Subject: Two-seat helicopter simulator with motion

Hello,

We train test pilots and need a helicopter flight simulator on an electric platform that moves in all six axes. A pilot sits on the right and a flight test engineer on the left. The pilot needs cyclic, collective and pedals with programmable feel, up to 80 N at the cyclic grip, and a side stick for comparison. Both need an outside view at least 1.4 m wide.

The platform must carry 430 kg of crew and equipment besides the cockpit itself. We want 18° of roll and pitch each way, 400 mm of heave, 0.5 m/s in heave and an onset of 5 m/s². It will run up to six hours a day, indoors.

The bay is 6 m by 6 m with 4 m clear height. Its concrete floor is 200 mm thick and may be drilled. Our boarding steps reach 1.6 m, so the parked cockpit floor may stand no higher. The machine may weigh 1,200 kg without crew. There is a 400 V three-phase 63 A socket, and mean power should stay within 6 kW.

If the mains fails, the cockpit must not drop, and the operator must be able to bring the crew down. Crew and operator each need a stop button, and nobody may walk up to the machine while it moves.

We and our sister schools will take five a year, at about €160,000 each without flight software. A small sheet-metal and machine shop will build them. It won't pay for moulds or dies at this number, and it has no machine that can mill a large frame after welding.

Please tell us what you propose, and where it falls short.

Regards,
Head of simulation

---

**What the motion asks for**

With 430 kg aboard, about 1,000 kg moves. An onset of 5 m/s² on top of gravity needs 1,000 × 14.8 = 14.8 kN upward. The other hard limits are the 1.6 m steps and a shop that can't machine a large weldment.

**1. Six legs instead of stacked axes**

A lift with a gimbal on top would need one drive for the whole 14.8 kN at 0.5 m/s, or 7.4 kW, and each stage would carry the next. Six equal legs share the load and give all six axes from one leg design, made 30 times a year.

- The lower joints lie in three pairs, 905 mm out, and the upper pairs 700 mm out.
- A leg is 1,158 mm long between joints at rest height and rises at 55°.
- Its stroke is 150 mm in and 260 mm out. Pitching 20° each way, from 66 mm above rest height, takes legs from 1,015 to 1,415 mm. The stroke allows 1,008 to 1,418 mm.

**2. Motor beside the leg, so that the crew can board**

Motor, brake and encoder are 255 mm long. In line with the screw they would replace a 64 mm belt drive and add 191 mm to the leg. The parked floor would then stand at 1.70 m, above the steps. With the motor alongside, it parks at 1.46 m.

**3. Force through one leg**

- *Need:* the mean static load is 9.8 kN / (6 × 0.82) = 2.0 kN. With the mass off centre and the deck tilted, I estimate 4.5 kN in the worst leg, still to be tested.
- *Motor:* 10 N m rated and 24 N m peak, on a 10 mm lead at 85 %, give 5.3 and 12.8 kN. At 3,000 rpm the leg moves at 500 mm/s.
- *Belts:* 24 N m on a 28 mm pitch radius pulls 860 N. Two 12 mm belts run side by side, and either must bear this alone, because the brake acts through them. The belt maker's rating for 12 mm of width on 22 teeth has yet to show that it can. A first break could go unnoticed until the second drops the leg, so a sensor on each belt must open the stop circuit. Its place in the housing has to be worked out, because a torn belt may stay in front of it, and so has its wiring, because the leg's cable has only one contact free.
- *Thrust bearings:* a matched 7205 pair. At peak the static equivalent load from thrust alone is 0.26 × 12.8 = 3.3 kN, against a rating of about 10 kN. The belts' sideways pull adds to it, so bearing life is to be tested.
- *Guide rods:* two 12 mm rods keep the nut from turning. At peak each takes 24 N m / 92 mm = 261 N, which bends it, held at both ends, to at most 135 MPa. The rods also clamp the barrel, so their nuts' pull adds to this; the tightening torque and the total against the shaft's yield have to be worked out.
- *Joint pins:* each takes 6.4 kN, or 67 MPa at the root of its 20 mm journal.

The rod is a hollow 50 mm C45 bar over the 32 mm ball screw. The piston at its foot slides in a 125 × 5 mm aluminium barrel. Polyurethane buffers end both strokes.

**4. Accurate joints on a frame that can't be machined**

A welded triangle with machined joint seats is ruled out by the shop. Instead, each pair of joints stands on its own 15 mm S355 plate, milled while small. At the floor, the plates are screwed to solid blocks, and three M16 anchors per corner pass through both, to be set 125 mm deep. The model's 90 mm studs end at the floor and must become 215 mm long. The legs' load goes straight into the concrete, so the bent 5 mm beams only join the corners, carry the cabinet and hide cables. They form a T, which needs two beams instead of three.

Each fork has one dowel in a reamed hole and one in a slot that points at it. Two round holes would jam on small errors of pitch. The slot lies along the thrust, so the round dowel takes 12.8 kN × cos 55° = 7.3 kN at rest height, or 93 MPa. The whole 12.8 kN across it would make 163 MPa. The listed ISO 2338 dowels are unhardened, so hardened ISO 8734 ones must replace them before release.

**5. A deck that is also the equipment bay**

The deck is a 455 mm deep box of welded 40 × 40 × 3 mm tube. Computers and the controls' supply ride inside, so few cables cross to the floor. The alternative, computers in the floor cabinet, would send every display and control lead through the moving loop.

The floors are 8 mm aluminium, about 70 kg. Steel would add some 130 kg and use up most of the legs' margin. Two fans draw 600 m³/h through slots in the trays, which 2 kW of heat warms by 10 K.

**6. Controls with feel**

Four geared actuators, rated 48 N m, load the controls. The cyclic grip is 0.51 m from its axes, which gives 94 N. Steel stops on the brackets, the cyclic's gimbal and the floor end each travel, whatever the software does.

**7. View and seats**

Three upright 43 inch displays give about 1.6 m of width. Each weighs 10 kg, so one fitter can hang it. Their masts stand over joists. The side stick's pedestal leaves room for a seat cushion only 340 mm wide.

**8. Stopping and getting down**

Each motor has a 13 N m spring-applied brake. It holds 13 × 2π / 0.01 = 8.2 kN before friction helps. A battery releases the brakes while the operator holds a key, and the deck sinks against its shorted motors. Stop buttons, buckle switches and the gate switch share one safety circuit. The operator's box stands 2.6 m from the centre, beyond the cockpit's reach.

**Making, at five machines a year**

- Forks, yokes, crosses, belt housings and drive plates: milled from block or plate.
- Pins, rods, pistons, glands and bearing housings: turned; pins and rods are also ground.
- Beams, cabinet, trays and skins: laser-cut, and bent where needed. They need open folds and constant thickness.
- Deck, hoops, masts and service stands: sawn stock, welded. The deck's bolt and rivet-nut holes are drilled after welding, spotted through the pieces that they must match.
- Motor covers: printed in PA12, since 30 a year can't pay for a mould.

**Bought**

Motors, drives, ball screws, bearings, belts, buffers, control actuators, side stick, displays, computers, harnesses and cushions.

**Cables**

One hybrid cable per leg carries motor, brake and encoder. It loops from the motor into the base and runs inside it to the cabinet. The deck's umbilical lies coiled on the cabinet lid and rises in one free turn.

**Assembly**

1. Build each leg round its bearing housing: screw, rod, guide rods, barrel, gland, then drive plate, motor and belts.
2. Set the base frame over its blocks, screw on the corner plates, anchor them to the floor and fit the cabinet.
3. Pin the legs to the base, prop them, lower the upper frame and pin it.
4. Bolt on the deck skeleton with its trays; fit computers, door, floors with cyclic and pedals, and skins.
5. Fit the front hoop with its centre post, hang the console on it, then fit the rear hoop, displays, collective and seats, and the pedestal last.
6. Plug in the cables and test the stop circuit before the first motion.

**Service**

An eccentric on the drive plate tensions the belts with the leg in place. The motor lifts out with its pulley. The brake goes with it, and opening the belt housing parts the leg, so three locking stands, each rated for the full 1,000 kg because equipment may stay aboard, come with the machine and go under the upper frame before either job.

Each stand is a 60 × 60 × 3 mm tube, which would buckle only at over 100 kN, with an M30 screw and locknut on top that set it from 980 to 1,080 mm. A 20 mm pin on the screw enters a hole in a head plate, 650 mm out, where the two legs can push harder than the stand does. The foot plate is set outward, to miss the rear beam. With the deck parked, the head plates are 990 mm above the floor, which suits a motor. The belt housing clears its pulleys only when the leg shortens by 31 mm, so for new belts the legs first lift the plates to 1,060 mm, which leaves 53 mm. A torn belt's sensor will hold the stop circuit open, so how the legs may still make this one lift, with nobody aboard, has to be worked out with the sensors. With the stop pressed, the mains plug pulled and the lowering key taken out, so that nothing can open the brakes, the stands are set from outside, at most 250 mm in from the deck's edge, and screwed up tight. They are off the machine when it moves, so the model shows only their holes.

**Check against the brief**

| Target | Verdict |
|---|---|
| 430 kg payload, six hours a day | To be tested: estimated 4.5 kN against 5.3 kN rated |
| 18° roll and pitch | Met: 20° each way, near mid height and one axis at a time |
| 400 mm heave | Met: 494 mm |
| 0.5 m/s heave | Met: at least 0.56 m/s in mid stroke. Toward a buffer the drive limits speed, which leaves 0.5 m/s over 356 mm of heave. Stopping at 5 m/s² takes 0.5² / (2 × 5) = 25 mm at each end, so your 400 mm can use only 350 mm of that |
| 5 m/s² | To be tested; needs a mean of 3.3 kN per leg at the lowest pose, against 12.8 kN peak |
| 80 N at the cyclic | Met: 94 N |
| 1.4 m view | Met: about 1.6 m across; the centre post and the front hoop cross it, and the console hides part of its lower half |
| 4 m height | Met: below 3.5 m in any pose |
| 6 m bay | Met: reach below 2.5 m from the centre |
| 1.6 m steps | Met: 1.46 m |
| 200 mm slab | Met once the longer studs are in: 125 mm deep, with 75 mm of concrete left below |
| 1,200 kg | Met: 1,010 kg estimated |
| 63 A socket | Met: 40 A breaker |
| 6 kW mean | To be tested |
| No drop | Missed until each belt has its sensor: a first break can go unnoticed, and a second drops the leg. With the sensors, still to be tested on the first machine |
| Lowering, stops | To be tested on the first machine |
| Nobody near while it moves | Missed by the machine alone: the gate switch is included, but the barrier isn't and must be put up in the bay |
| €160,000 | Not costed: the shop's and suppliers' prices must be added up before you order. Stock sections, bent sheet, one leg design and no moulds serve it |

Weak spots that stay open: the brakes hold through belts, new belts need the deck propped and the housing opened, the seats are narrow, and full tilt isn't available near the top or bottom of the heave. The belts need their sensors. Please tell us whether your crews can use 340 mm cushions and this tilt; if not, the deck must grow wider or the strokes longer.

The model that follows doesn't have the belt sensors, the longer anchor studs or the hardened dowels yet, and it can't be released until it has them.

design.py (build123d, millimetres) builds the pieces and their assembly, and ends with product, the parts list, where each made piece names the folder of its shop programs. Its other words: bodies: what moves as one, the first standing still; joins: how the copies of a body hold; joints: a tree, each at 0 in the pose drawn; stops: copies that meet at the end of a range; loops: pins that close a linkage; couples: gears, screws, belts and cables; cables: drawn only; order: each copy with the way it comes from, and how far; show: about six seconds of the product at work; stands: false if it is held, hung or bolted down; mounted: what a wall, door or bench holds; bends: pressed aside as the other moves; carries: the load of its use; yearly: how many are made in a year; spec: the ratings, loads, sizes and flows of such a product; drives: what moves each axis; tools: tool points with their payload. Part 1 of 7:

FILE: design.py
"""Two-seat helicopter simulator on a six-leg electric motion base. x to the crew's right, y forward, z up."""

from functools import cache
from math import acos, atan2, cos, degrees, hypot, radians, sin, sqrt, tan

from build123d import *


# ---------------------------------------------------------------- hexapod
FOOT_R, FOOT_GAP = 905, 200  # lower joints: three pairs
HEAD_R, HEAD_GAP = 700, 184  # upper joints: three pairs, turned 60 deg
BEAM_L, BEAM_W, BEAM_H, BEAM_T, BEAM_BEND = 1820, 305, 55, 5, 6
PLATE_T, FORK_H = 15, 80  # corner plates; joint centre over its plate
LEG_L, DECK_H = 1158, 455  # between the joints' centres, 55 under mid stroke; the box under the cockpit
STROKE_IN, STROKE_OUT, LEAD = 150, 260, 10  # from buffer to buffer, for 20 deg of roll and pitch each way; ball screw lead
MOTOR_TURN = 60  # side and front legs carry their motors turned outward


def leg_ends(turn, side):
    """A leg's two joints in plan."""
    return Vector(-side * FOOT_GAP / 2, -FOOT_R).rotate(Axis.Z, turn + 60 * side), Vector(side * HEAD_GAP / 2, -HEAD_R).rotate(Axis.Z, turn)


LEG_KEYS = [(turn, side) for turn in (0, 120, 240) for side in (-1, 1)]
RISE = acos((leg_ends(0, 1)[1] - leg_ends(0, 1)[0]).length / LEG_L)
FOOT_Z = BEAM_H + PLATE_T + FORK_H
HEAD_Z = FOOT_Z + LEG_L * sin(RISE)
DECK_Z = HEAD_Z + FORK_H + PLATE_T
FLOOR_Z = DECK_Z + DECK_H

# ---------------------------------------------------------------- universal joints
CROSS_W, CROSS_T, CROSS_CORNER = 64, 40, 11
WASHER_D, WASHER_T, WASHER_SINK, END_FLOAT = 36, 1.5, 1, 0.1  # thrust washers between cross and ears
CUP_MOUTH = CROSS_W / 2 - WASHER_SINK
EAR_IN, EAR_OUT, EAR_R, THROAT = CUP_MOUTH + WASHER_T + END_FLOAT, 51, 24, 55
PIN_SEAT, PIN_D, PIN_HEAD, PIN_HEAD_T = 25, 20, 38, 4  # seat and journal
CUP_D, CUP_L, CUP_FLOOR, TIP_GAP = 26, 16, 2.7, 0.8  # closed needle cup BK2016
KEEPER_X, KEEPER_L, KEEPER_GROOVE, KEEPER_ROOT = 42, 12, 4.15, 22  # an M4 set screw in each ear stands in a groove of its pin
PRESS, SLIP, LEAD_IN = 0.04, 0.06, 0.5  # interference and play, on the diameter; chamfer at a fit
YOKE_H, YOKE_PCD, YOKE_SINK, DRAW_THREAD = 70, 40, 8, 8  # a puller screws into each pin
NIP, THRUST_NIP = 0.2, 0.8  # by which outer rings stand proud of their seat, so that the lid clamps them; the matched thrust pair may be 0.5 narrow
FORK_HEEL, FORK_TOE, FORK_SCREWS = -78, 45, (-55, 16)  # along the plate from the joint's centre
DOWEL_D, DOWEL_L, DOWEL_IN, DOWEL_ROOM = 10, 20, 12, 9  # dowels ISO 2338 locate forks, yokes and drive plates and take their shear
DOWEL_SLOT_W, DOWEL_SLOT_L = DOWEL_D + SLIP, 12  # of each pair, one dowel enters a reamed hole and the other a slot that points at it
FORK_DOWELS, YOKE_DOWEL_PCD, CASE_DOWELS = (-4, -35), 76, [(-45, 0), (166, 0)]

# ---------------------------------------------------------------- leg, z from the lower joint's centre
CASE_R, CASE_X, CASE_FLOOR, CASE_TOP, POCKET_R = 58, 178, 13, 116, 33
SEAT_SINK, MOTOR_SINK, HEAD_SINK, TENSION = 6.5, 3.5, 9, 4  # the pilots and screw heads in the drive plate; the motor slides 2 each way to tension the belts
LOCKNUT_HOLE, PULLEY_HOLE = 44, 60  # through the drive plate: the motor lifts out with its pulley
SQUARE_NUT, NUT_POCKET = (13, 6.5), (22, 14, 10)  # the motor's nuts DIN 557 M8 slide in pockets under the drive plate and can't turn there
WINDOW_X, WINDOW_L, WINDOW_W, WINDOW_RIM, WINDOW_T = 109, 84, 62, 8, 2  # the belts are seen and plucked through the housing's floor
ECCENTRIC_AT, ECCENTRIC_D, ECCENTRIC_T, ECCENTRIC_H = (60, 45), 20, 8, 12  # the cam that pushes it
CENTRES, PULLEY_Z, PULLEY_W, PULLEY_D, TEETH, SHAFT_D = 120, 85, 30, 54.4, 22, 22  # 8M pitch
BELT_W, BELT_BACK, BELT_GAP = 12, 2.5, 1  # two belts side by side: either alone bears the motor's 24 Nm and the brake
DRIVE_TOP = 134
MOTOR_W, MOTOR_PILOT, MOTOR_PCD, MOTOR_FLANGE, STATOR_L, BRAKE_L, ENCODER_L = 100, 95, 115, 10, 177, 40, 28  # 100 mm servo frame, long stack
BARREL_D, BARREL_WALL, BARREL_Z, BARREL_TOP, NIPPLE_Z = 125, 5, 140, 780, 771
BORE = BARREL_D - 2 * BARREL_WALL
SPIGOT = BORE - 0.1
BEARING_D, JOURNAL, BEARING_W, BEARING_Z = 52, 25, 15, 142  # 7205 pair
SPACER_D, SPACER_L, THREAD_UNDER, RELIEF_W = 32, 15, 1.5, 3  # the spacer brings the locknut out of the housing; the thread runs on under it into a relief
LOCKNUT_Z = BEARING_Z - SPACER_L
SEAT_TOP, SEAT_PILOT, SEAT_PCD = BEARING_Z + 2 * BEARING_W, 60, 88
RETAINER_D, RETAINER_T, RETAINER_PCD, RETAINER_TURN, RETAINER_SINK = 78, 8, 64, 15, 5  # the heads are sunk under the buffer
LOWER_BUFFER, UPPER_BUFFER = (38, 70, 40), (53, 72, 30)  # bore, outside, height; at 92 Shore A and 35 % crush they take 240 and 120 J
SCREW_D, NUT_D, NUT_L, NUT_FLANGE, NUT_PCD, NUT_SINK = 32, 50, 77, 14, 65, 8.5  # ball screw 32 x 10, its nut's flange counterbored
NUT_Z = SEAT_TOP + RETAINER_T + LOWER_BUFFER[2] + STROKE_IN
SCREW_TOP = NUT_Z + STROKE_OUT + NUT_L + UPPER_BUFFER[2]  # the nut stays on the thread with the buffer crushed
PISTON_Z, PISTON_HEAD, NECK_D, BAND_W, BAND_ROOT = NUT_Z + NUT_FLANGE, 45, UPPER_BUFFER[1], 15, 112
VENT_D, VENT_TURNS, ROD_VENT_D = 12, (-25, 25, 155, 205), 5  # air passes the piston
BREATHER, BREATHER_TURN, BREATHER_Z = 16, -40, 205  # and leaves through the barrel's wall under the motor cover
GUIDE_D, GUIDE_Y, GUIDE_BUSH_D, GUIDE_BUSH_L = 12, 46, 14, 20
GUIDE_SOCKET, GUIDE_THREAD, GUIDE_THREAD_L = 20, 10, 17  # the plain shank stands in a bored socket, which takes its bending; the thread below only pulls
ROD_D, ROD_BORE, ROD_THREAD, ROD_THREAD_L, STUD_THREAD, STUD_THREAD_L, FINE = 50, 34.5, 48, 25, 36, 26, 1.5
ROD_FLATS, ROD_FLATS_L = 46, 10  # for a spanner; they stay outside the wiper
GLAND_Z, GLAND_TOP, GLAND_D, BUSH_D, BUSH_L = 765, 825, 119, 55, 50
GREASE_WAY, GREASE_GROOVE = 3.5, 111  # from the nipple round the gland and in to the rod and its bush
CAP_D, CAP_TOP, CAP_LID, CAP_SCREW_Z, CAP_GROOVE, WIPER_D, WIPER_T = 128, 850, 11, 810, 115, 62, 7
PISTON_L = GLAND_Z - UPPER_BUFFER[2] - STROKE_OUT - PISTON_Z
DRUM_D, DRUM_L, SWIVEL_W, LID_T, LID_PCD, LID_SINK, COLLAR_L = 112, 54, 20.6, 8, 88, 6.5, 22  # swivel with a 3205 bearing
DRUM_Z = LEG_L - YOKE_H - DRUM_L
ROD_Z, ROD_L = PISTON_Z + PISTON_L, DRUM_Z - COLLAR_L - PISTON_Z - PISTON_L  # from the shoulder on the piston
COVER_W, COVER_X0, COVER_X1, COVER_Z0, COVER_Z1, COVER_WALL = 126, 12, 182, 45, 400, 3.5
DUCT_X0, DUCT_X1, DUCT_Z0, DUCT_Z1, DUCT_T, DUCT_BEND = 166, 212, 48, 388, 2, 12
PLUG_X, PLUG_Z, CLIP_X = 193, 300, 196
PLUG_D, PLUG_L, PLUG_THREAD, PLUG_GRIP = 26, 60, 23, 10  # M23 hybrid plug
CASE_SCREWS = [(x, y) for x in (45, 142) for y in (-49, 49)]  # clear of the yoke, so that the belts are changed with the joint left together
COVER_VENTS, LIP_VENTS = (150, 162, 174, 186, 198, 364, 376), (187, 195, 203)  # behind the white cover and in its top
PLATE_COVER_SCREWS, CASE_COVER_SCREWS = [(30, 125), (95, 125)], [(158, 98)]  # x, z on both sides
DUCT_SCREWS, CLIP_SCREW = [(-30, 110), (30, 350)], (-22, 57)  # y, z
CABLE_D, CLIP_T, CLIP_BOSS = 22, 1.2, 12  # the red sleeve, over a 14 hybrid cable that the M23 plugs clamp

# ---------------------------------------------------------------- base
BEAM_Y, CORNER_X = -FOOT_R * sin(radians(30)), FOOT_R * cos(radians(30))
SPINE_Y0, SPINE_Y1 = BEAM_Y + BEAM_W / 2, 1032
CORNER_L, CORNER_W, BLOCK_L, BLOCK_W = 236, 300, 220, 280
REAR_FIXINGS = [(-92, -35), (-92, 115), (92, -115), (92, 115)], [(-50, 20), (45, -118), (-35, 110)]  # M12 screws into the block, M16 floor anchors
FRONT_FIXINGS = [(x, y) for x in (-92, 92) for y in (-115, 115)], [(-75, 0), (52, -118), (52, 118)]
SLOT_L, SLOT_W, SLOT_FROM_CORNER, SLOT_OFF = 150, 36, 200, 84  # where the red cables enter

# ---------------------------------------------------------------- cabinet
CAB_W, CAB_Y0, CAB_Y1, CAB_H, CAB_T, FACE_H, FACE_FOOT = 520, -465, 410, 375, 2, 310, 125
CAB_L, LID_Z = CAB_Y1 - CAB_Y0, BEAM_H + CAB_H + CAB_T
LID_BACK, NOTCH_W, NOTCH_L, SHELF_L, LIP_H = 20, 184, 55, 80, 50
MOUNT_W, MOUNT_Y0, MOUNT_Y1, MOUNT_H = 480, -305, 315, 42
MOUNT_Z = BEAM_H + MOUNT_H
SOCKET_Y, SOCKET_X, SOCKET_Z, SOCKET_L, SOCKET_RAIL_W, SOCKET_TAB = (-360, 355), (45, 115), 270, 25, 50, 30  # the legs' sockets hang in two rails, in reach under the lid
SOCKETS = [(side * SOCKET_X[outer], SOCKET_Y[front]) for side, outer, front in ((-1, 0, 0), (1, 0, 0), (1, 1, 0), (1, 0, 1), (-1, 0, 1), (-1, 1, 0))]  # by leg
PORT_L, PORT_W, PORTS = 140, 70, [(-82, SOCKET_Y[0]), (82, SOCKET_Y[0]), (0, SOCKET_Y[1])]  # where their cables rise from the beams
DRIVES = [(-150, 75), (150, 75), (150, 170), (150, 265), (-150, 265), (-150, 170)]
DRIVE_SIZE, FILTER_SIZE, FUSES_SIZE, RESISTOR_SIZE = (140, 75, 180), (200, 55, 85), (320, 60, 65), (300, 90, 100)
FILTER_AT, FUSES_AT, RESISTOR_AT, RESISTOR_HOLE = (0, 170), (0, 0), (0, 75), (205, 130)  # the resistor hangs outside on the front wall, in its guard
RAIL_L, RAIL_H, RAILS = 460, 7.5, [(0, -235), (0, -90)]  # EN 60715 rail, 35 wide
MODULES = {  # on the rails: x, rail, size
    "Breaker": (-192, 0, (54, 85, 75)), "Contactor": (-138, 0, (45, 80, 90)), "Control breaker": (-51, 0, (18, 85, 75)), "Safety relay": (-15, 0, (45, 100, 115)),
    "Control supply": (37, 0, (48, 125, 127)), "Battery unit": (154, 0, (120, 160, 125)), "Motion controller": (-168, 1, (100, 100, 90)), "Deck breaker": (-78, 1, (72, 85, 75)),
    "Deck terminals": (-25, 1, (26, 55, 48)), "Terminal block": (20, 1, (50, 55, 48)), "Board carrier": (130, 1, (150, 100, 12)), "Control fuses": (79, 0, (25, 100, 100)),
}
CONTACTOR_PITCH = 50
BOARD_L, BOARD_W, BOARD_T, BOARD_R, BOARD_LIFT = 140, 90, 1.6, 3, 8
BRAKE_PLUGS, BOARD_SUPPLY, BOARD_CONTROL, BOARD_LOWER = [(18 * k - 42, 34) for k in range(6)], (-56, -25), (0, -36), (52, -25)
BOARD_HOLES = [(x * (BOARD_L / 2 - 5), y * (BOARD_W / 2 - 5)) for x in (-1, 1) for y in (-1, 1)]
ISOLATOR_AT, INLET_AT, PATCH_AT, FANS = (-206, 185), (-206, 73), (196, 190), [(-70, 230), (70, 230)]  # x and height on the end faces
PATCH_W, PATCH_H, FAN_W, FAN_PITCH = 110, 196, 120, 105
RATING_PLATE, RATING_PLATE_Z = (90, 64, 2), 124
ISOLATOR_SCREWS, INLET_SCREWS = [(-19, 19), (19, -19)], [(x, z) for x in (-35, 35) for z in (-9, 9)]
PATCH_SCREWS = [(x * (PATCH_W / 2 - 6), z * (PATCH_H / 2 - 6)) for x in (-1, 1) for z in (-1, 1)]
LAMPS, LAMP_Y = (-48, 0, 48), 28
LIP_SCREWS = [(-82, -18), (0, -38), (82, -18)]
FOOT_SCREWS, TUB_SCREWS = [(x, CAB_Y0 - 70) for x in (-215, -140, 140, 215)], [(side * SOCKET_X[1], SOCKET_Y[1]) for side in (-1, 1)]  # these two under the rail's spare holes
LID_SCREWS = [(x * (CAB_W / 2 - 16), y) for x in (-1, 1) for y in (-340, 20, 380)]
GLAND_AT, LID_SKIRT, LID_GAP = (-70, 370), 15, 0.5  # the lid's side and front edges are folded down, so that the umbilical meets no cut edge
UMBILICAL_D, COIL_AT, COIL_R, COIL_PITCH, FREE_TURN_R = 15, (30, 240), 145, 25, 165  # the umbilical lies coiled on the lid
COIL_CLIPS, COIL_CLIP_REACH = [(0, COIL_R), (180, COIL_R - COIL_PITCH), (270, COIL_R - COIL_PITCH)], 17  # bearing and radius; the last clip leaves it only the length that the deck needs
OPERATOR_AT, OPERATOR_BOX, OPERATOR_PITCH, GATE_SWITCH = (1560, -2110, 45), (72, 170, 65), 50, (26, 88, 18)  # x, y, heading; at the end of their leads
PLATE_EARTH, BEAM_EARTH, LID_EARTH, TRAY_EARTH, DOOR_EARTH, STUD_D = (-215, -288), (-40, -435), (190, -300), (0, -260), (-250, 110), 5  # earth studs

# ---------------------------------------------------------------- upper frame
CHANNEL_L, CHANNEL_W, CHANNEL_H, CHANNEL_T, CHANNEL_R, CHANNEL_SCREWS = 840, 100, 50, 6, 300, (320, 390)
HEAD_PLATE = [(370, 150), (480, 195), (720, 195), (770, 140)]  # radius, half width
REAR_DECK_BOLTS = [(x, y) for x in (-160, 160) for y in (-700, -560)]
STAND_AT, STAND_HOLE = (650, 0), 21  # in each head plate, for the 20 pin of a service stand

# ---------------------------------------------------------------- deck
DECK_W, DECK_Y0, STEP_Y, NOSE_W, DECK_Y1 = 1750, -900, 152, 1440, 1100
FLOOR_T, SKIN_T, TRAY_T, DOOR_T = 8, 2, 2, 3
TUBE, TUBE_WALL, TUBE_R = 40, 3, 5
SLEEVE_D, SLEEVE_CHAMFER = 25, 1.5  # crush sleeves at the deck's bolts, wide enough to be drilled 3 off centre
TIP_HOLE_D = 11  # in the cross tube, under the tips of the front feet's screws
SKIN_H = DECK_H - FLOOR_T
LOW_Z, HIGH_Z, TRAY_Z = DECK_Z + TUBE / 2, FLOOR_Z - FLOOR_T - TUBE / 2, DECK_Z + TUBE
SIDE_X, NOSE_X = DECK_W / 2 - SKIN_T - TUBE / 2, NOSE_W / 2 - SKIN_T - TUBE / 2
REAR_Y, MID_Y, FRONT_Y = DECK_Y0 + 28, STEP_Y - 24, DECK_Y1 - SKIN_T - TUBE / 2
MAIN_Y, MAIN_L, NOSE_Y, NOSE_L = (REAR_Y + MID_Y) / 2, MID_Y - REAR_Y - TUBE, (MID_Y + FRONT_Y) / 2, FRONT_Y - MID_Y - TUBE
JOISTS, NOSE_JOISTS, NOSE_BEARER_X = (-580, -240, 240, 580), (-560, -300, 0, 300, 560), 460  # a joist lies under each mast
NOSE_JOIST_SCREWS, TRAY_BEARERS, TRAY_BEARER_SCREWS = (-415, -20, 280), (-715, -325, 480), (-340, 340)  # bearers lie under the computers' edges and the loaders' supply
MID_DECK_BOLTS, NOSE_DECK_BOLTS = (480, 540), (300, 440)
SIDE_DECK_BOLTS = [(x, MID_Y) for x in MID_DECK_BOLTS] + [(NOSE_BEARER_X, y) for y in NOSE_DECK_BOLTS]
CROSS_SCREWS, FRONT_SCREWS = (-720, -300, 0, 300, 720), (-560, 0, 560)  # along their tubes
SIDE_SCREWS, SIDE_TOP_SCREWS, NOSE_SCREWS, NOSE_TOP_SCREWS = (-420, 0, 420), (-220, 220), (-380, 380), (-250, 250)
DOOR_W, DOOR_Z0, DOOR_Z1, LEAF_T, LEAF_W, KNUCKLE_D = DECK_W - 6, DECK_Z + 1, FLOOR_Z - FLOOR_T - 1, 1.5, 34, 6
HINGE_Y, HINGE_Z = DECK_Y0 + DOOR_T + LEAF_T / 2, DECK_Z - KNUCKLE_D / 2 - 0.5
RIVET_Z, RIVETS = DECK_Z + 18, [42 * (k - 19.5) for k in range(40)]
LATCH_X, LATCH_Z, LATCH_D = 437, FLOOR_Z - 62, 18
DOOR_BUFFER, DOOR_BUFFERS = (12, 6), (-820, -390, 390, 820)  # the latches squeeze them to 5
STAY_X, STAY_Z, STAY_LUG, STAY_FOOT, STAY_SCREWS, DOOR_SWING = 790, 150, 12, 3, (-16, 16), 90  # the door's friction stays
PC_SIZE, PDU_SIZE, SUPPLY_SIZE, HUB_SIZE = (430, 420, 177), (440, 110, 90), (280, 180, 65), (180, 100, 50)
PCS, PDU_AT, SUPPLY_AT, HUB_AT, UMBILICAL_AT = [(-265, 800), (265, 800), (-520, -480)], (0, -120), (480, -520), (480, -280), (0, 20)
DECK_FAN, DECK_FANS = (180, 60, 153, 5), [(x, 75) for x, _ in PCS[:2]]  # width, depth, screw pitch and thread; they blow out behind the front computers
AIR_SLOT, AIR_PITCH, AIR_ROWS = (240, 8), 16, 8  # air comes in through the trays, behind each computer and the loaders' supply
REAR_INLETS, NOSE_INLETS = [(x, -824) for x in (-520, 0, 320, 650)], [(x, 450) for x in (-230, 230)]

# ---------------------------------------------------------------- cockpit, z from the floor
HOOP_D, RAIL_D, HOOP_WALL = 42.4, 33.7, 2.6
HOOP_X, HOOP_Y, SHOULDER_Z, HOOP_Z, FRONT_HOOP_Y, FRONT_POST_Z, BAR_END = 790, -725, 785, 1190, 85, 375, 57
HOOP_FLAT = HOOP_X - (HOOP_Z - SHOULDER_Z)
HOOP_FOOT_W, HOOP_FOOT_T, HOOP_FOOT_PITCH, RAIL_Z, CLAMP_WALL, HOOKS = 110, 8, 80, 315, 6, (-135, 120)
MAST, MAST_WALL, MAST_FOOT_W, MAST_FOOT_T, MAST_FOOT_PITCH = 60, 3, 150, 8, 115
SLOPE, SADDLE_H, POST_Y, SPINE_TAIL = 22, 33, 298, 45  # the roof spine falls forward from under the hoop
SPINE_Z = HOOP_Z - (SADDLE_H + MAST / 2) / cos(radians(SLOPE))  # of its axis, under the hoop
SPINE_L = (POST_Y - HOOP_Y) / cos(radians(SLOPE))
POST_Z, BAR_Z = (SPINE_Z - (y - HOOP_Y) * tan(radians(SLOPE)) for y in (POST_Y, FRONT_HOOP_Y))
BAR_S, SADDLE_S = (FRONT_HOOP_Y - HOOP_Y) / cos(radians(SLOPE)), -(SADDLE_H + MAST / 2) * tan(radians(SLOPE))  # along the spine
BAR_FLAT = HOOP_X - (BAR_Z - FRONT_POST_Z)
ROOF_W, ROOF_L, ROOF_T, ROOF_S, ROOF_SCREWS, CAMERA_S = 418, 345, 2, 88, (40, 290), 560
CONSOLE_W, CONSOLE_FOOT_W, CONSOLE_Z0, CONSOLE_KNEE, CONSOLE_Z1, CONSOLE_T, CONSOLE_R = 575, 470, 256, 390, 660, 2, 20
HOOD_Y, PANEL_Y, PANEL_T, BACK_T, CONSOLE_BACK = 160, 185, 3, 6, POST_Y - MAST / 2  # ahead of the pilot's knee and of his hand on the cyclic
CONSOLE_SCREWS = [(x, z) for x in (-15, 15) for z in (310, 610)]
SCREEN_X, SCREEN_Z, SCREEN_W, SCREEN_H, BEZEL = 128, 462, 180, 138, 16
SCREEN_SCREWS = [(x * (SCREEN_W + BEZEL + 4) / 2, z * (SCREEN_H + BEZEL + 4) / 2) for x in (-1, 1) for z in (-1, 1)]
SCREEN_KEYS = [(30 * k, -(SCREEN_H + BEZEL) / 2) for k in range(-2, 3)] + [(side * (SCREEN_W + BEZEL) / 2, 40) for side in (-1, 1)]
SWITCHES, STOP_AT = [(x, 340) for x in (-190, -140, -90, 90, 140, 190)], (0, 310)
DISPLAY_W, DISPLAY_H, DISPLAY_T, DISPLAY_Y, DISPLAY_Z, DISPLAY_TURN, VESA, VESA_T = 545, 962, 45, 700, 741, 12, 200, 5  # ahead of the pilot's toes
DISPLAY_GAP, VESA_SLOT, DISPLAY_RAIL_W, DISPLAY_RAIL_T = 6, 16, 40, 8  # the slots set the gaps
MAST_TOP = DISPLAY_Z + DISPLAY_H / 2 + 4
KICK_W, KICK_H, KICK_Y, KICK_SCREWS = 1300, 265, 870, (-600, -200, 200, 600)
SPEAKER_SIZE, SPEAKER_AT = (254, 230, 240), (0, 80)
SEAT_X, SEAT_Y, LEFT_SEAT_Y, RISER = 417, -600, -545, (62, 90, 45)
SEAT_LEG_X, SEAT_LEG_T, TRACK_W, TRACK_H, TRACK_L, TRACK_Y = 84, 20, 50, 20, 480, 195
TRACK_SCREW_X, TRACK_SCREWS, LEG_SCREWS = -22, (-225, 225), (-75, 75)  # from the middle of the leg's foot
RISER_HOLES = [(TRACK_SCREW_X / 4 + x, z) for x in (-15, 15) for z in (10, 35)]
BACK_TOP, PAN_Z, PAN_Y, RECLINE, LEG_LEAN, BUCKET_T, BUCKET_R = (-25, 610), 55, 480, 10, 7, 3, 60
HEEL_R, HEEL_T, HEEL_INSET = 115, 3, 6
LEG_TOP_Y, BAR_D, TOP_BAR, TOP_BAR_L, HANDLE_AT = -72, 22, (-46, 585), 268, (-28, 535)
BACK_SCREWS, PAN_SCREWS = (90, 400), (170, 380)  # down the back; along the pan
APRONS = {"right": (188, 385, 535, 440), "left": (268, 355, 445, 385)}  # width, top, bottom and reel, down the legs' rear edge
WEBBING, HEADREST_Z, HEADREST_H, HEADREST_Y, HEADREST_POST, HEADREST_SINK = 47, 643, 128, TOP_BAR[0], 10, 100
HEADREST_HOLE, HEADREST_SCREW = HEADREST_POST + 0.3, (0, LEG_TOP_Y, BACK_TOP[1] - 7)  # a set screw clamps a post, as drawn or up to 60 higher
CUSHION_W, CUSHION_H, WEBBING_T = 340, 40, 2
HIP_W, PAN_FLARE = 290, (180, 215)  # the bucket's width at its bend; ahead of the lap belt's fittings the pan flares to the cushion's width
LAP_AT, LAP_BAR_D, LAP_BAR_HOLE, LAP_BAR_L = (148, (TRACK_H + PAN_Z) / 2), 20, 20.5, 330  # a bar through both legs carries the lap belt's anchors outboard of the bucket
ADJUSTER_X, ADJUSTER, SPARE_X, SPARE_D = 70, (28, 56, 9), 130, 30  # on each half of the lap belt: its adjuster, and 400 of spare webbing rolled up
LEAD_HOLE, HEEL_HOLE, APRON_HOLE = 14, (-45, 18), (45, 490)  # a small hole low in each seat's back: x and angle down the heel; x and y on the apron
PAN_CUSHION, BACK_CUSHION = (305, 360), (255, 490)  # middle and length: along the pan, down the back
BUCKLE_D, BUCKLE_Y, BUCKLE_Z, TONGUE_W, TONGUE_T, BUCKLE_LEAD_Y = 68, 205, PAN_Z + BUCKET_T + CUSHION_H + 1.5, 25, 3, 300
TONGUE_Z = BUCKLE_Z + 6
PEDESTAL_X, PEDESTAL_Y0, PEDESTAL_L, PEDESTAL_W, PEDESTAL_H, ARMREST = 662, -700, 360, 137, 332, (196, 370, 47)
PEDESTAL_Y = PEDESTAL_Y0 + PEDESTAL_L / 2
END_SCREWS = [(x * (PEDESTAL_W / 2 - 14), z) for x in (-1, 1) for z in (32, 174, 312)]
WALL_SCREWS, WALL_FOOT_X, WALL_TOP_X, STICK_PLATE_T = (-120, 120), -14, 15, 5
SIDE_STICK_Z, SIDE_STICK_SCREWS = 255, [(x, z) for x in (-30, 30) for z in (-40, 40)]
HOUSING_X, HOUSING_W, HOUSING_Y0, HOUSING_Y1, HOUSING_Z0, HOUSING_Z1, HOUSING_FOOT = 109, 118, -680, -425, 102, 192, 22
HOUSING_SCREWS = [(HOUSING_X + x, y) for x in (-40, 40) for y in (HOUSING_Y0 - 14, HOUSING_Y1 + 14)]
LOADER_D, LOADER_L, LOADER_PCD, OUTPUT_D, OUTPUT_L, OUTPUT_PCD = 98, 55, 84, 40, 15, 28  # control loaders
BRACKET_T, BRACKET_BEND, BRACKET_W, BRACKET_FOOT, BRACKET_SCREWS = 8, 12, 110, 55, [(x, -35) for x in (-38, 38)]
LEVER_D, LEVER_WALL, HUB_R, HUB_BACK, LEVER_L, LEVER_RISE = 22, 3, 78, 15, 265, 55
LEVER_SLEEVE, LEVER_SLEEVE_AT = (LEVER_D + 0.1, 30, 75), 92
HUB_LEGS, HUB_T, HUB_W, HUB_HOLE = (100, 50), 10, 50, 10  # a slice of angle EN 10056
COLLECTIVE_AT, CYCLIC_AT, PEDALS_AT = (112, -520, 70), (SEAT_X, -25, -118), (SEAT_X, 330)
TRAVEL = {"collective": (-15, 10), "cyclic roll": (-11, 11), "cyclic pitch": (-14, 14), "pedals": (-20, 20)}  # from stop to stop
STOP_LUG = [(0, 20), (0, HUB_R - 1), (8, HUB_R - 1), (24, 20)]  # beside the hub's short leg
HORN_W, HORN_R, ROLL_STOP_D, ROLL_STOP_R = 20, 86, 12, 78  # the gimbal's horn swings between two dowels
PEDAL_BAR_W, PEDAL_STOP_T, PEDAL_STOP_SCREWS = 60, 15, [(-26, 70), (26, 70)]
GIMBAL_X, GIMBAL_Y, STICK_HOLE, BOOT_H = 42, 75, 110, 80
STICK = [(205, 25), (110, -35), (150, 0)]  # straights and the bends after them
STICK_BEND, GRIP_L = 70, 110
MATS = {"Step plate": (280, 345), "Centre plate": (185, 200), "Heel plate": (240, 330)}
MAT_T, TIE_DOWN, TIE_DOWN_AT, TIE_DOWN_SCREWS = 2, (42, 360, 4), (570, -680), [(0, -165), (0, 165)]
GROMMET_HOLE, HOUSING_HOLE, HOUSING_HOLE_AT = 40, 24, (118, 30)
FLOOR_CABLE_HOLES, CONSOLE_CABLE_HOLES, DISPLAY_PLUGS = [(138, -785), (PEDESTAL_X, -420)], [(-105, 235), (105, 235)], (150, 150, -150)
SINK_D = 11.2  # head of ISO 10642 M5

UP, DOWN = (Align.CENTER, Align.CENTER, Align.MIN), (Align.CENTER, Align.CENTER, Align.MAX)
PITCH = {3: 0.5, 4: 0.7, 5: 0.8, 6: 1, 8: 1.25, 10: 1.5, 12: 1.75, 16: 2}  # ISO metric coarse
CORE = {3: 2.5, 4: 3.3, 5: 4.2, 6: 5, 8: 6.8, 10: 8.5, 12: 10.2}
CLEAR = {3: 3.4, 4: 4.5, 5: 5.5, 6: 6.6, 8: 9, 10: 11, 12: 13.5, 16: 17.5}
CLINCH, RIVET_NUT_D, RIVET_NUT_L = {4: (5.4, 7.9), 5: (6.4, 8.7)}, 7, 11  # self-clinching nuts: hole and body; M5 rivet nut
X, Y, Z = Vector(1, 0, 0), Vector(0, 1, 0), Vector(0, 0, 1)


# ---------------------------------------------------------------- features that many pieces share
def spot(at, out=Z):
    """The mouth of a hole or the seat of a screw head: its z points out of the work."""
    return Plane(Vector(at), z_dir=Vector(out)).location


def spots(points, z=0, out=Z):
    return [spot((x, y, z), out) for x, y in points]


def circle(pcd, count=4, start=45, at=(0, 0)):
    return [(at[0] + pcd / 2 * cos(radians(start + 360 * k / count)), at[1] + pcd / 2 * sin(radians(start + 360 * k / count))) for k in range(count)]


def square(pitch, at=(0, 0)):
    return [(at[0] + x * pitch / 2, at[1] + y * pitch / 2) for x in (-1, 1) for y in (-1, 1)]


def shifted(points, by):
    return [(x + by[0], y + by[1]) for x, y in points]


def holes(places, d, depth):
    with Locations(*places):
        Cylinder(d / 2, depth, align=DOWN, mode=Mode.SUBTRACT)


def blind_taps(places, d, depth):
    """Blind threads, drilled three pitches deeper."""
    holes(places, d, depth)
    holes(places, CORE[d], depth + round(3 * PITCH[d]))


def countersunk(places, depth):
    holes(places, CLEAR[5], depth)
    with Locations(*places):
        Cone(CLEAR[5] / 2, SINK_D / 2, (SINK_D - CLEAR[5]) / 2, align=DOWN, mode=Mode.SUBTRACT)


def lead_in(places, d):
    with Locations(*places):
        Cone(d / 2, d / 2 + LEAD_IN, LEAD_IN, align=DOWN, mode=Mode.SUBTRACT)


def block(x, y, z, mode=Mode.ADD):
    """A box between two values of each of x, y and z."""
    with Locations((min(x), min(y), min(z))):
        Box(abs(x[1] - x[0]), abs(y[1] - y[0]), abs(z[1] - z[0]), align=Align.MIN, mode=mode)


def boss(places, d, height):
    with Locations(*places):
        Cylinder(d / 2, height, align=UP)


def outline(plane, points, radius=0, corners=None):
    """A polygon, with all its corners rounded, or those that corners names with their radii."""
    turn = sum(a[0] * b[1] - a[1] * b[0] for a, b in zip(points, [*points[1:], points[0]]))
    with BuildSketch(plane) as sketch:
        Polygon(*(points if turn > 0 else points[::-1]), align=None)
        if radius:
            fillet(sketch.vertices(), radius)
        for k, r in (corners or {}).items():
            fillet(sketch.vertices().sort_by_distance((*points[k], 0))[0], r)
    return sketch.sketch


def turned(profile, mode=Mode.ADD):
    """A body of revolution about z from (diameter, z) points."""
    revolve(outline(Plane.XZ, [(d / 2, z) for d, z in profile]), Axis.Z, mode=mode)


def folded(plane, line, t, r):
    """The section of a sheet whose middle follows line, with inner bend radius r."""
    line = [Vector(p) for p in line]
    lefts = [Z.cross(b - a).normalized() for a, b in zip(line, line[1:])]
    mitres = [lefts[0], *((a + b) / (1 + a.dot(b)) for a, b in zip(lefts, lefts[1:])), lefts[-1]]
    points = [tuple(p + m * t / 2)[:2] for p, m in zip(line, mitres)] + [tuple(p - m * t / 2)[:2] for p, m in zip(line, mitres)][::-1]
    corners = {}
    for k, (a, b) in enumerate(zip(lefts, lefts[1:]), 1):
        corners[k], corners[len(points) - 1 - k] = (r, r + t) if a.cross(b).Z > 0 else (r + t, r)
    return outline(plane, points, corners=corners)


def oblong(plane, w, h, r=0, at=((0, 0),)):
    with BuildSketch(plane) as sketch:
        with Locations(*at):
            RectangleRounded(w, h, r) if r else Rectangle(w, h)
    return sketch.sketch


def slots(plane, length, width, at, turn=0):
    with BuildSketch(plane) as sketch:
        with Locations(*at):
            SlotOverall(length, width, rotation=turn)
    return sketch.sketch


def dowel_slots(dowels, z):
    """Dowels go in pairs: a slot for the second of each, in line with the first."""
    with BuildSketch(Plane.XY.offset(z)) as sketch:
        for first, second in zip(dowels[::2], dowels[1::2]):
            with Locations(second):
                SlotOverall(DOWEL_SLOT_L, DOWEL_SLOT_W, rotation=degrees(atan2(second[1] - first[1], second[0] - first[0])))
    return sketch.sketch


def dowel_seats(dowels, z, depth, out=Z):
    """A reamed hole and a slot for each pair of dowels, in the face at z."""
    holes(spots(dowels[::2], z, out), DOWEL_D, depth)
    extrude(dowel_slots(dowels, z), depth, dir=-out, mode=Mode.SUBTRACT)


def pierce(sketch, depth):
    extrude(sketch, depth, both=True, mode=Mode.SUBTRACT)


def box_tube(w, wall, length, start=None):
    """Square hollow section along x, about its middle unless start is given."""
    plane = Plane.YZ.offset(-length / 2 if start is None else start)
    extrude(oblong(plane, w, w, TUBE_R), length)
    extrude(oblong(plane, w - 2 * wall, w - 2 * wall, TUBE_R - wall), length, mode=Mode.SUBTRACT)


def mitre(x, angle, keep):
    """A saw cut through the x axis that leans by angle: it moves along x by tan(angle) times z."""
    split(bisect_by=Plane((x, 0, 0), z_dir=(cos(radians(angle)), 0, -sin(radians(angle)))), keep=keep)


def ears(size):
    """Where the screws of a flanged unit stand: one in each ear, or two if the unit is deep."""
    rows = (0,) if size[1] < 400 else (40 - size[1] / 2, size[1] / 2 - 40)
    return [(side * (size[0] / 2 + 9), y) for side in (-1, 1) for y in rows]


def level(h, v):
    """A point of the fork from its place along and over the mounting plate; z runs along the leg."""
    return -h * sin(RISE) + v * cos(RISE), h * cos(RISE) + v * sin(RISE)


# ---------------------------------------------------------------- frames
def joint_frame(turn, side):
    foot, head = leg_ends(turn, side)
    along = (head - foot).normalized() * cos(RISE) + Z * sin(RISE)
    return Plane(foot + Z * FOOT_Z, x_dir=Z - along * along.Z, z_dir=along).location


FEET = [joint_frame(*key) for key in LEG_KEYS]
HEADS = [foot * Pos(0, 0, LEG_L) * Rot(0, 180, 0) for foot in FEET]
OUTWARD = [0, 0, MOTOR_TURN, -MOTOR_TURN, MOTOR_TURN, -MOTOR_TURN]
LEGS = [foot * Rot(0, 0, turn) for foot, turn in zip(FEET, OUTWARD)]
FORK_HOLES, FORK_PINS = ([spot((x, 0, z), (-cos(RISE), 0, -sin(RISE))) for x, z in (level(h, -FORK_H) for h in row)] for row in (FORK_SCREWS, FORK_DOWELS))
RIGHT_CORNER, FRONT_CORNER = Pos(CORNER_X, BEAM_Y, 0), Pos(0, FOOT_R, 0) * Rot(0, 0, 90)
LEFT_CORNER = Pos(-CORNER_X, BEAM_Y, 0) * Rot(0, 180, 0)  # the same pieces, turned over
HEAD_CORNERS = [Rot(0, 0, turn) for turn in (-90, 30)]
CHANNELS = [Rot(0, 0, turn) * Pos(0, CHANNEL_R, DECK_Z - PLATE_T) for turn in (0, 120, 240)]
CHANNEL_HOLES = [(side * x, 0) for side in (-1, 1) for x in CHANNEL_SCREWS]
DECK = Pos(0, 0, FLOOR_Z)
SPINE = Pos(0, HOOP_Y, SPINE_Z) * Rot(0, 0, 90) * Rot(0, SLOPE, 0)
DISPLAYS = [Pos(side * (DISPLAY_W / 2 + DISPLAY_GAP), DISPLAY_Y, 0) * Rot(0, 0, -side * DISPLAY_TURN) * Pos(side * DISPLAY_W / 2, 0, 0) for side in (-1, 0, 1)]
MASTS = [at * Pos(0, DISPLAY_T + VESA_T + MAST / 2, 0) for at in DISPLAYS]
SEATS = [Pos(-SEAT_X, LEFT_SEAT_Y, RISER[2]), Pos(SEAT_X, SEAT_Y, 0)]
SEAT_BACK = Plane((0, *BACK_TOP), x_dir=X, z_dir=(0, cos(radians(RECLINE)), sin(radians(RECLINE))))  # y runs down, z forward
SEAT_REAR = Plane((0, LEG_TOP_Y, BACK_TOP[1]), x_dir=-X, z_dir=(0, -cos(radians(LEG_LEAN)), -sin(radians(LEG_LEAN))))  # y runs down, z back
HEEL_Y = LEG_TOP_Y + (BACK_TOP[1] - TRACK_H) * tan(radians(LEG_LEAN))
HIP_Y = BACK_TOP[0] + (BACK_TOP[1] - PAN_Z) * tan(radians(RECLINE))
WALLS = [Pos(PEDESTAL_X, PEDESTAL_Y, 0) * Rot(0, 0, turn) * Pos(PEDESTAL_W / 2, 0, 0) for turn in (0, 180)]
COLLECTIVE = Plane(COLLECTIVE_AT, x_dir=Y, z_dir=X).location  # loader frames: z along the output, y away from the bracket's foot
PITCH_AXIS = Plane(Vector(CYCLIC_AT), x_dir=-Y, z_dir=-X).location
ROLL_AXIS = Plane(Vector(CYCLIC_AT) - (GIMBAL_X, GIMBAL_Y + OUTPUT_L, 0), x_dir=X, z_dir=Y).location
PEDALS = Pos(*PEDALS_AT, -FLOOR_T)
HOOP_FEET = [(side * HOOP_X, y) for y in (HOOP_Y, FRONT_HOOP_Y) for side in (-1, 1)]


def plan(places, frame=Location()):
    """x and y of places, as seen from frame."""
    return [tuple((frame.inverse() * at).position)[:2] for at in places]


def near(points, reach):
    return [p for p in points if hypot(*p) < reach]


def fork_holes(corner, places=FORK_HOLES):
    """The four screws, or dowels, of a corner's two forks."""
    return near(plan([foot * at for foot in FEET for at in places], corner), CORNER_L)


def corner_holes(corner, fixings):
    """Holes under a corner plate, each list with its diameter: bolts, anchors, heads of the forks' screws."""
    return [(plan([corner * Pos(*p) for p in points]), d) for points, d in zip((*fixings, fork_holes(corner)), (CLEAR[12], CLEAR[16], 22))]


FLOOR_SCREWS = [(x, y) for x in CROSS_SCREWS for y in (REAR_Y, MID_Y)] + [(side * SIDE_X, MAIN_Y + y) for side in (-1, 1) for y in SIDE_TOP_SCREWS[:1]]
NOSE_FLOOR_SCREWS = [(x, FRONT_Y) for x in FRONT_SCREWS[::2]] + [(side * NOSE_X, NOSE_Y + y) for side in (-1, 1) for y in NOSE_TOP_SCREWS] + [(x, NOSE_Y + y) for x in NOSE_JOISTS for y in NOSE_JOIST_SCREWS]
TRAY_SCREWS = [(side * SIDE_X, MAIN_Y + y) for side in (-1, 1) for y in SIDE_TOP_SCREWS] + [(x, MAIN_Y + y) for x in TRAY_BEARERS for y in TRAY_BEARER_SCREWS]
NOSE_TRAY_SCREWS = [(side * NOSE_X, NOSE_Y + y) for side in (-1, 1) for y in NOSE_TOP_SCREWS] + [(0, NOSE_Y + y) for y in TRAY_BEARER_SCREWS]
HOOP_SCREWS = [p for at in HOOP_FEET for p in square(HOOP_FOOT_PITCH, at)]
MAST_FEET = [Pos(0, POST_Y, 0), *MASTS]
MAST_SCREWS = plan([at * Pos(*p) for at in MAST_FEET for p in square(MAST_FOOT_PITCH)])
TRACKS = [Pos(side * SEAT_LEG_X, TRACK_Y, 0) * Rot(0, 0, turn) for side, turn in ((-1, 180), (1, 0))]
SEAT_SCREWS = [plan([seat * track * Pos(TRACK_SCREW_X, y) for track in TRACKS for y in TRACK_SCREWS]) for seat in SEATS]
BUCKLE_HOLES = plan([seat * Pos(0, BUCKLE_LEAD_Y) for seat in SEATS])
DISPLAY_CABLE_HOLES = plan([at * Pos(x, 130) for at, x in zip(DISPLAYS, DISPLAY_PLUGS)])
PEDESTAL_SCREWS = plan([wall * Pos(WALL_FOOT_X, y) for wall in WALLS for y in WALL_SCREWS])
BRACKET_BOLTS = [frame * spot((x, BRACKET_T - height, z), Y) for frame, height in ((COLLECTIVE, COLLECTIVE_AT[2]), (ROLL_AXIS, -CYCLIC_AT[2] - FLOOR_T)) for x, z in BRACKET_SCREWS]
SPEAKER_SCREWS = shifted(ears(SPEAKER_SIZE), SPEAKER_AT)
KICK_PLAN = [(x, KICK_Y + 25) for x in KICK_SCREWS]
REAR_UNIT_SCREWS = shifted(ears(PC_SIZE), PCS[2]) + shifted(ears(PDU_SIZE), PDU_AT) + shifted(ears(SUPPLY_SIZE), SUPPLY_AT) + shifted(ears(HUB_SIZE), HUB_AT)
NOSE_UNIT_SCREWS = [p for at in PCS[:2] for p in shifted(ears(PC_SIZE), at)]
MOUNT_SCREWS = [p for at in DRIVES for p in shifted(ears(DRIVE_SIZE), at)] + shifted([p[::-1] for p in ears(FILTER_SIZE)], FILTER_AT) + shifted(ears(FUSES_SIZE), FUSES_AT)
RESISTOR_SCREWS = shifted(ears(RESISTOR_SIZE), RESISTOR_AT)
COIL_SEATS = [Pos(*COIL_AT) * Rot(0, 0, turn) * Pos(r, 0) for turn, r in COIL_CLIPS]
COIL_SCREWS = plan([at * Pos(-COIL_CLIP_REACH, 0) for at in COIL_SEATS])
YOKE_SCREWS = [p for p in circle(YOKE_PCD, 6, 30) if abs(p[0]) > 1]
YOKE_DOWELS, KEEPERS = circle(YOKE_DOWEL_PCD, 2, 0), [spot((side * KEEPER_X, EAR_R, 0), Y) for side in (-1, 1)]
CASE_YOKE_DOWELS, DRUM_DOWELS = [p for turn in (30, 150, 270) for p in circle(YOKE_DOWEL_PCD, 2, turn)], [p[::-1] for p in YOKE_DOWELS]
MOTOR_SCREWS, NUT_SCREWS = circle(MOTOR_PCD, at=(CENTRES, 0)), circle(NUT_PCD)
WINDOW_SCREWS = [(WINDOW_X + x * WINDOW_L / 2, y * WINDOW_W / 2) for x in (-1, 1) for y in (-1, 1)]
GUIDE_HOLES = [(0, side * GUIDE_Y) for side in (-1, 1)]
BREATHER_SEAT = Rot(0, 0, BREATHER_TURN) * spot((BARREL_D / 2, 0, BREATHER_Z), X)
OUTPUT_SCREWS, RETAINER_SCREWS = circle(OUTPUT_PCD, 6, 0), circle(RETAINER_PCD, start=RETAINER_TURN)
REAR_SLOTS, FRONT_SLOTS = [(x * (CORNER_X - SLOT_FROM_CORNER), y * SLOT_OFF) for x in (-1, 1) for y in (-1, 1)], [(x * SLOT_OFF, FOOT_R - SLOT_FROM_CORNER) for x in (-1, 1)]
STAY_HOLES = [side * STAY_X + x for side in (-1, 1) for x in STAY_SCREWS]
DOOR_STUDS = [(x, HINGE_Z + STAY_Z - DECK_Z) for x in STAY_HOLES] + [DOOR_EARTH]
RAIL_SCREWS = [(side * (RAIL_L / 2 - 8), y) for _, y in RAILS for side in (-1, 1)]


# ================================================================ universal joints
def ear_tips():
    """Rounds the ears about the pin, which lies along x, bores them in line and taps them for the pins' keepers."""
    with BuildSketch(Plane.YZ) as waste:
        with Locations((0, EAR_R)):
            Rectangle(3 * EAR_R, 2 * EAR_R)
        Circle(EAR_R, mode=Mode.SUBTRACT)
    pierce(waste.sketch, EAR_OUT)
    holes([spot((EAR_OUT, 0, 0), X)], PIN_SEAT, 2 * EAR_OUT)
    lead_in([spot(way * EAR_OUT, way) for way in (X, -X)], PIN_SEAT)
    holes(KEEPERS, 4, EAR_R)


def fork_side():
    shoulder = (FORK_HEEL + EAR_OUT * sin(RISE)) / cos(RISE)
    side = [(EAR_OUT, EAR_R), (EAR_IN, EAR_R), (EAR_IN, -THROAT), (-EAR_IN, -THROAT), (-EAR_IN, EAR_R), (-EAR_OUT, EAR_R), (-EAR_OUT, -EAR_R - 6),
            level(FORK_TOE, 12 - FORK_H), level(FORK_TOE, -FORK_H), level(FORK_HEEL, -FORK_H), (EAR_OUT, shoulder)]
    return outline(Plane.XZ, side, corners={2: 10, 3: 10, 6: 10, 7: 6, 10: 20})


@cache
def make_fork():
    """Stands on a corner plate and leans along the leg."""
    with BuildPart() as part:
        extrude(fork_side(), EAR_R, both=True)
        ear_tips()
        blind_taps(FORK_HOLES, 12, 19)
        holes(FORK_PINS, DOWEL_D, DOWEL_IN)
    return part.part

def yoke_side():
    side = [(EAR_OUT, EAR_R), (EAR_IN, EAR_R), (EAR_IN, -THROAT), (-EAR_IN, -THROAT), (-EAR_IN, EAR_R), (-EAR_OUT, EAR_R), (-EAR_OUT, -YOKE_H), (EAR_OUT, -YOKE_H)]
    return outline(Plane.XZ, side, corners={2: 9.5, 3: 9.5, 6: 4, 7: 4})


@cache
def make_yoke():
    """On each end of a leg; its foot is at -z."""
    with BuildPart() as part:
        extrude(yoke_side(), EAR_R, both=True)
        ear_tips()
        holes(spots(YOKE_SCREWS, -THROAT), CLEAR[8], YOKE_H - THROAT)
        holes(spots(YOKE_SCREWS, 2 - THROAT), 14, YOKE_SINK + 2)
        holes(spots(YOKE_DOWELS, -YOKE_H, -Z), DOWEL_D, DOWEL_IN)
    return part.part


@cache
def make_cross():
    with BuildPart() as part:
        with BuildSketch() as face:
            Rectangle(CROSS_W, CROSS_W)
            chamfer(face.vertices(), CROSS_CORNER)
        extrude(amount=CROSS_T / 2, both=True)
        holes([spot(way * CROSS_W / 2, way) for way in (X, Y, -X, -Y)], WASHER_D, WASHER_SINK)
        seats = [spot(way * CUP_MOUTH, way) for way in (X, Y, -X, -Y)]
        holes(seats, CUP_D, CUP_L)
        lead_in(seats, CUP_D)
    return part.part


PIN_SEAT_L, PIN_L = EAR_OUT - EAR_IN - 0.4, EAR_OUT - CUP_MOUTH + CUP_L - CUP_FLOOR - TIP_GAP
PIN_GROOVE = [KEEPER_X - EAR_OUT + side * KEEPER_GROOVE / 2 for side in (1, -1)]


@cache
def make_pin():
    """Pressed into an ear and locked there by a set screw in its groove; its ground journal runs in a needle cup."""
    seat, journal = PIN_SEAT + PRESS, PIN_D - 0.01
    with BuildPart() as part:
        turned([(0, PIN_HEAD_T), (PIN_HEAD - 4, PIN_HEAD_T), (PIN_HEAD, PIN_HEAD_T - 2), (PIN_HEAD, 0), (seat, 0), (seat, PIN_GROOVE[0]), (KEEPER_ROOT, PIN_GROOVE[0]),
                (KEEPER_ROOT, PIN_GROOVE[1]), (seat, PIN_GROOVE[1]), (seat, 1 - PIN_SEAT_L), (seat - 1, -PIN_SEAT_L),
                (journal, -PIN_SEAT_L), (journal, 1 - PIN_L), (journal - 1, -PIN_L), (0, -PIN_L)])
        blind_taps([Pos(0, 0, PIN_HEAD_T)], DRAW_THREAD, 12)
    return part.part


@cache
def make_needle_cup():
    with BuildPart() as part:
        Cylinder((CUP_D + PRESS) / 2, CUP_L, align=DOWN)
        holes([Pos()], PIN_D + 0.03, CUP_L - CUP_FLOOR)
    return part.part


# ================================================================ leg: drive
def case_outline(z):
    with BuildSketch(Plane.XY.offset(z)) as sketch:
        with BuildLine():
            Polyline((0, -CASE_R), (CASE_X, -CASE_R), (CASE_X, CASE_R), (0, CASE_R))
            ThreePointArc((0, CASE_R), (-CASE_R, 0), (0, -CASE_R))
        make_face()
        fillet(sketch.vertices().group_by(Axis.X)[-1], 12)
    return sketch.sketch


def cover_screws(points, y):
    return [spot((x, side * y, z), Y * side) for side in (-1, 1) for x, z in points]


def belt_window():
    return slots(Plane.XY.offset(YOKE_H), WINDOW_L, WINDOW_W, [(WINDOW_X, 0)])


@cache
def make_belt_housing():
    with BuildPart() as part:
        extrude(case_outline(YOKE_H), CASE_TOP - YOKE_H)
        extrude(slots(Plane.XY.offset(YOKE_H + CASE_FLOOR), CENTRES + 2 * POCKET_R, 2 * POCKET_R, [(CENTRES / 2, 0)]), CASE_TOP, mode=Mode.SUBTRACT)
        holes(spots(circle(YOKE_PCD, 6, 0), YOKE_H, -Z), 8, CASE_FLOOR)  # six, so that the motor can be turned in steps of 60 deg
        dowel_seats(CASE_YOKE_DOWELS, YOKE_H, DOWEL_ROOM, -Z)
        holes(spots(CASE_DOWELS, CASE_TOP), DOWEL_D, DOWEL_IN)
        holes(spots(CASE_SCREWS, YOKE_H, -Z), CLEAR[8], CASE_TOP - YOKE_H)
        holes(spots(CASE_SCREWS, YOKE_H, -Z), 14, 10)
        blind_taps(cover_screws(CASE_COVER_SCREWS, CASE_R), 5, 10)
        extrude(belt_window(), CASE_FLOOR, mode=Mode.SUBTRACT)
        blind_taps(spots(WINDOW_SCREWS, YOKE_H, -Z), 4, 8)
    return part.part


@cache
def make_belt_window():
    """Clear lid under the motor's pulley."""
    with BuildPart() as part:
        extrude(oblong(Plane.XY, WINDOW_L + 2 * WINDOW_RIM, WINDOW_W + 2 * WINDOW_RIM, WINDOW_RIM, [(WINDOW_X, 0)]), WINDOW_T)
        holes(spots(WINDOW_SCREWS, WINDOW_T), CLEAR[4], WINDOW_T)
    return part.part


def motor_pilot():
    return slots(Plane.XY.offset(DRIVE_TOP), MOTOR_PILOT + TENSION, MOTOR_PILOT, [(CENTRES, 0)])


def motor_slots():
    return slots(Plane.XY.offset(CASE_TOP), CLEAR[8] + TENSION, CLEAR[8], MOTOR_SCREWS)


def nut_pockets():
    return oblong(Plane.XY.offset(CASE_TOP), *NUT_POCKET[:2], 3.5, MOTOR_SCREWS)


@cache
def make_drive_plate():
    thick = DRIVE_TOP - CASE_TOP
    with BuildPart() as part:
        extrude(case_outline(CASE_TOP), thick)
        holes([Pos(0, 0, DRIVE_TOP)], LOCKNUT_HOLE, thick)
        holes([Pos(CENTRES, 0, DRIVE_TOP)], PULLEY_HOLE, thick)
        holes([Pos(0, 0, DRIVE_TOP)], SEAT_PILOT, SEAT_SINK)
        lead_in([Pos(0, 0, DRIVE_TOP)], SEAT_PILOT)
        extrude(motor_pilot(), -MOTOR_SINK, mode=Mode.SUBTRACT)
        chamfer(part.faces().sort_by(Axis.Z)[-1].inner_wires().sort_by(SortBy.LENGTH)[-1].edges(), LEAD_IN)
        holes(spots(CASE_SCREWS, DRIVE_TOP), 8, thick)
        holes(spots([ECCENTRIC_AT], DRIVE_TOP), 6, thick)
        extrude(motor_slots(), thick, mode=Mode.SUBTRACT)
        extrude(nut_pockets(), NUT_POCKET[2], mode=Mode.SUBTRACT)
        dowel_seats(CASE_DOWELS, CASE_TOP, DOWEL_ROOM, -Z)
        holes(spots(circle(SEAT_PCD), CASE_TOP, -Z), CLEAR[8], thick)
        holes(spots(circle(SEAT_PCD), CASE_TOP, -Z), 14, HEAD_SINK)
        blind_taps(cover_screws(PLATE_COVER_SCREWS, CASE_R), 5, 9)
    return part.part


@cache
def make_motor_nut():
    across, high = SQUARE_NUT
    with BuildPart() as part:
        Box(across, across, high, align=UP)
        holes([Pos(0, 0, high)], 8, high)
    return part.part


@cache
def make_eccentric():
    """Turned by its hexagon, it pushes the motor's flange away from the screw."""
    with BuildPart() as part:
        boss([Pos(0, -TENSION / 2, 0)], ECCENTRIC_D, ECCENTRIC_T)
        hexagon(ECCENTRIC_T, 13, ECCENTRIC_H - ECCENTRIC_T)
        holes([Pos(0, 0, ECCENTRIC_H)], CLEAR[6], ECCENTRIC_H)
    return part.part
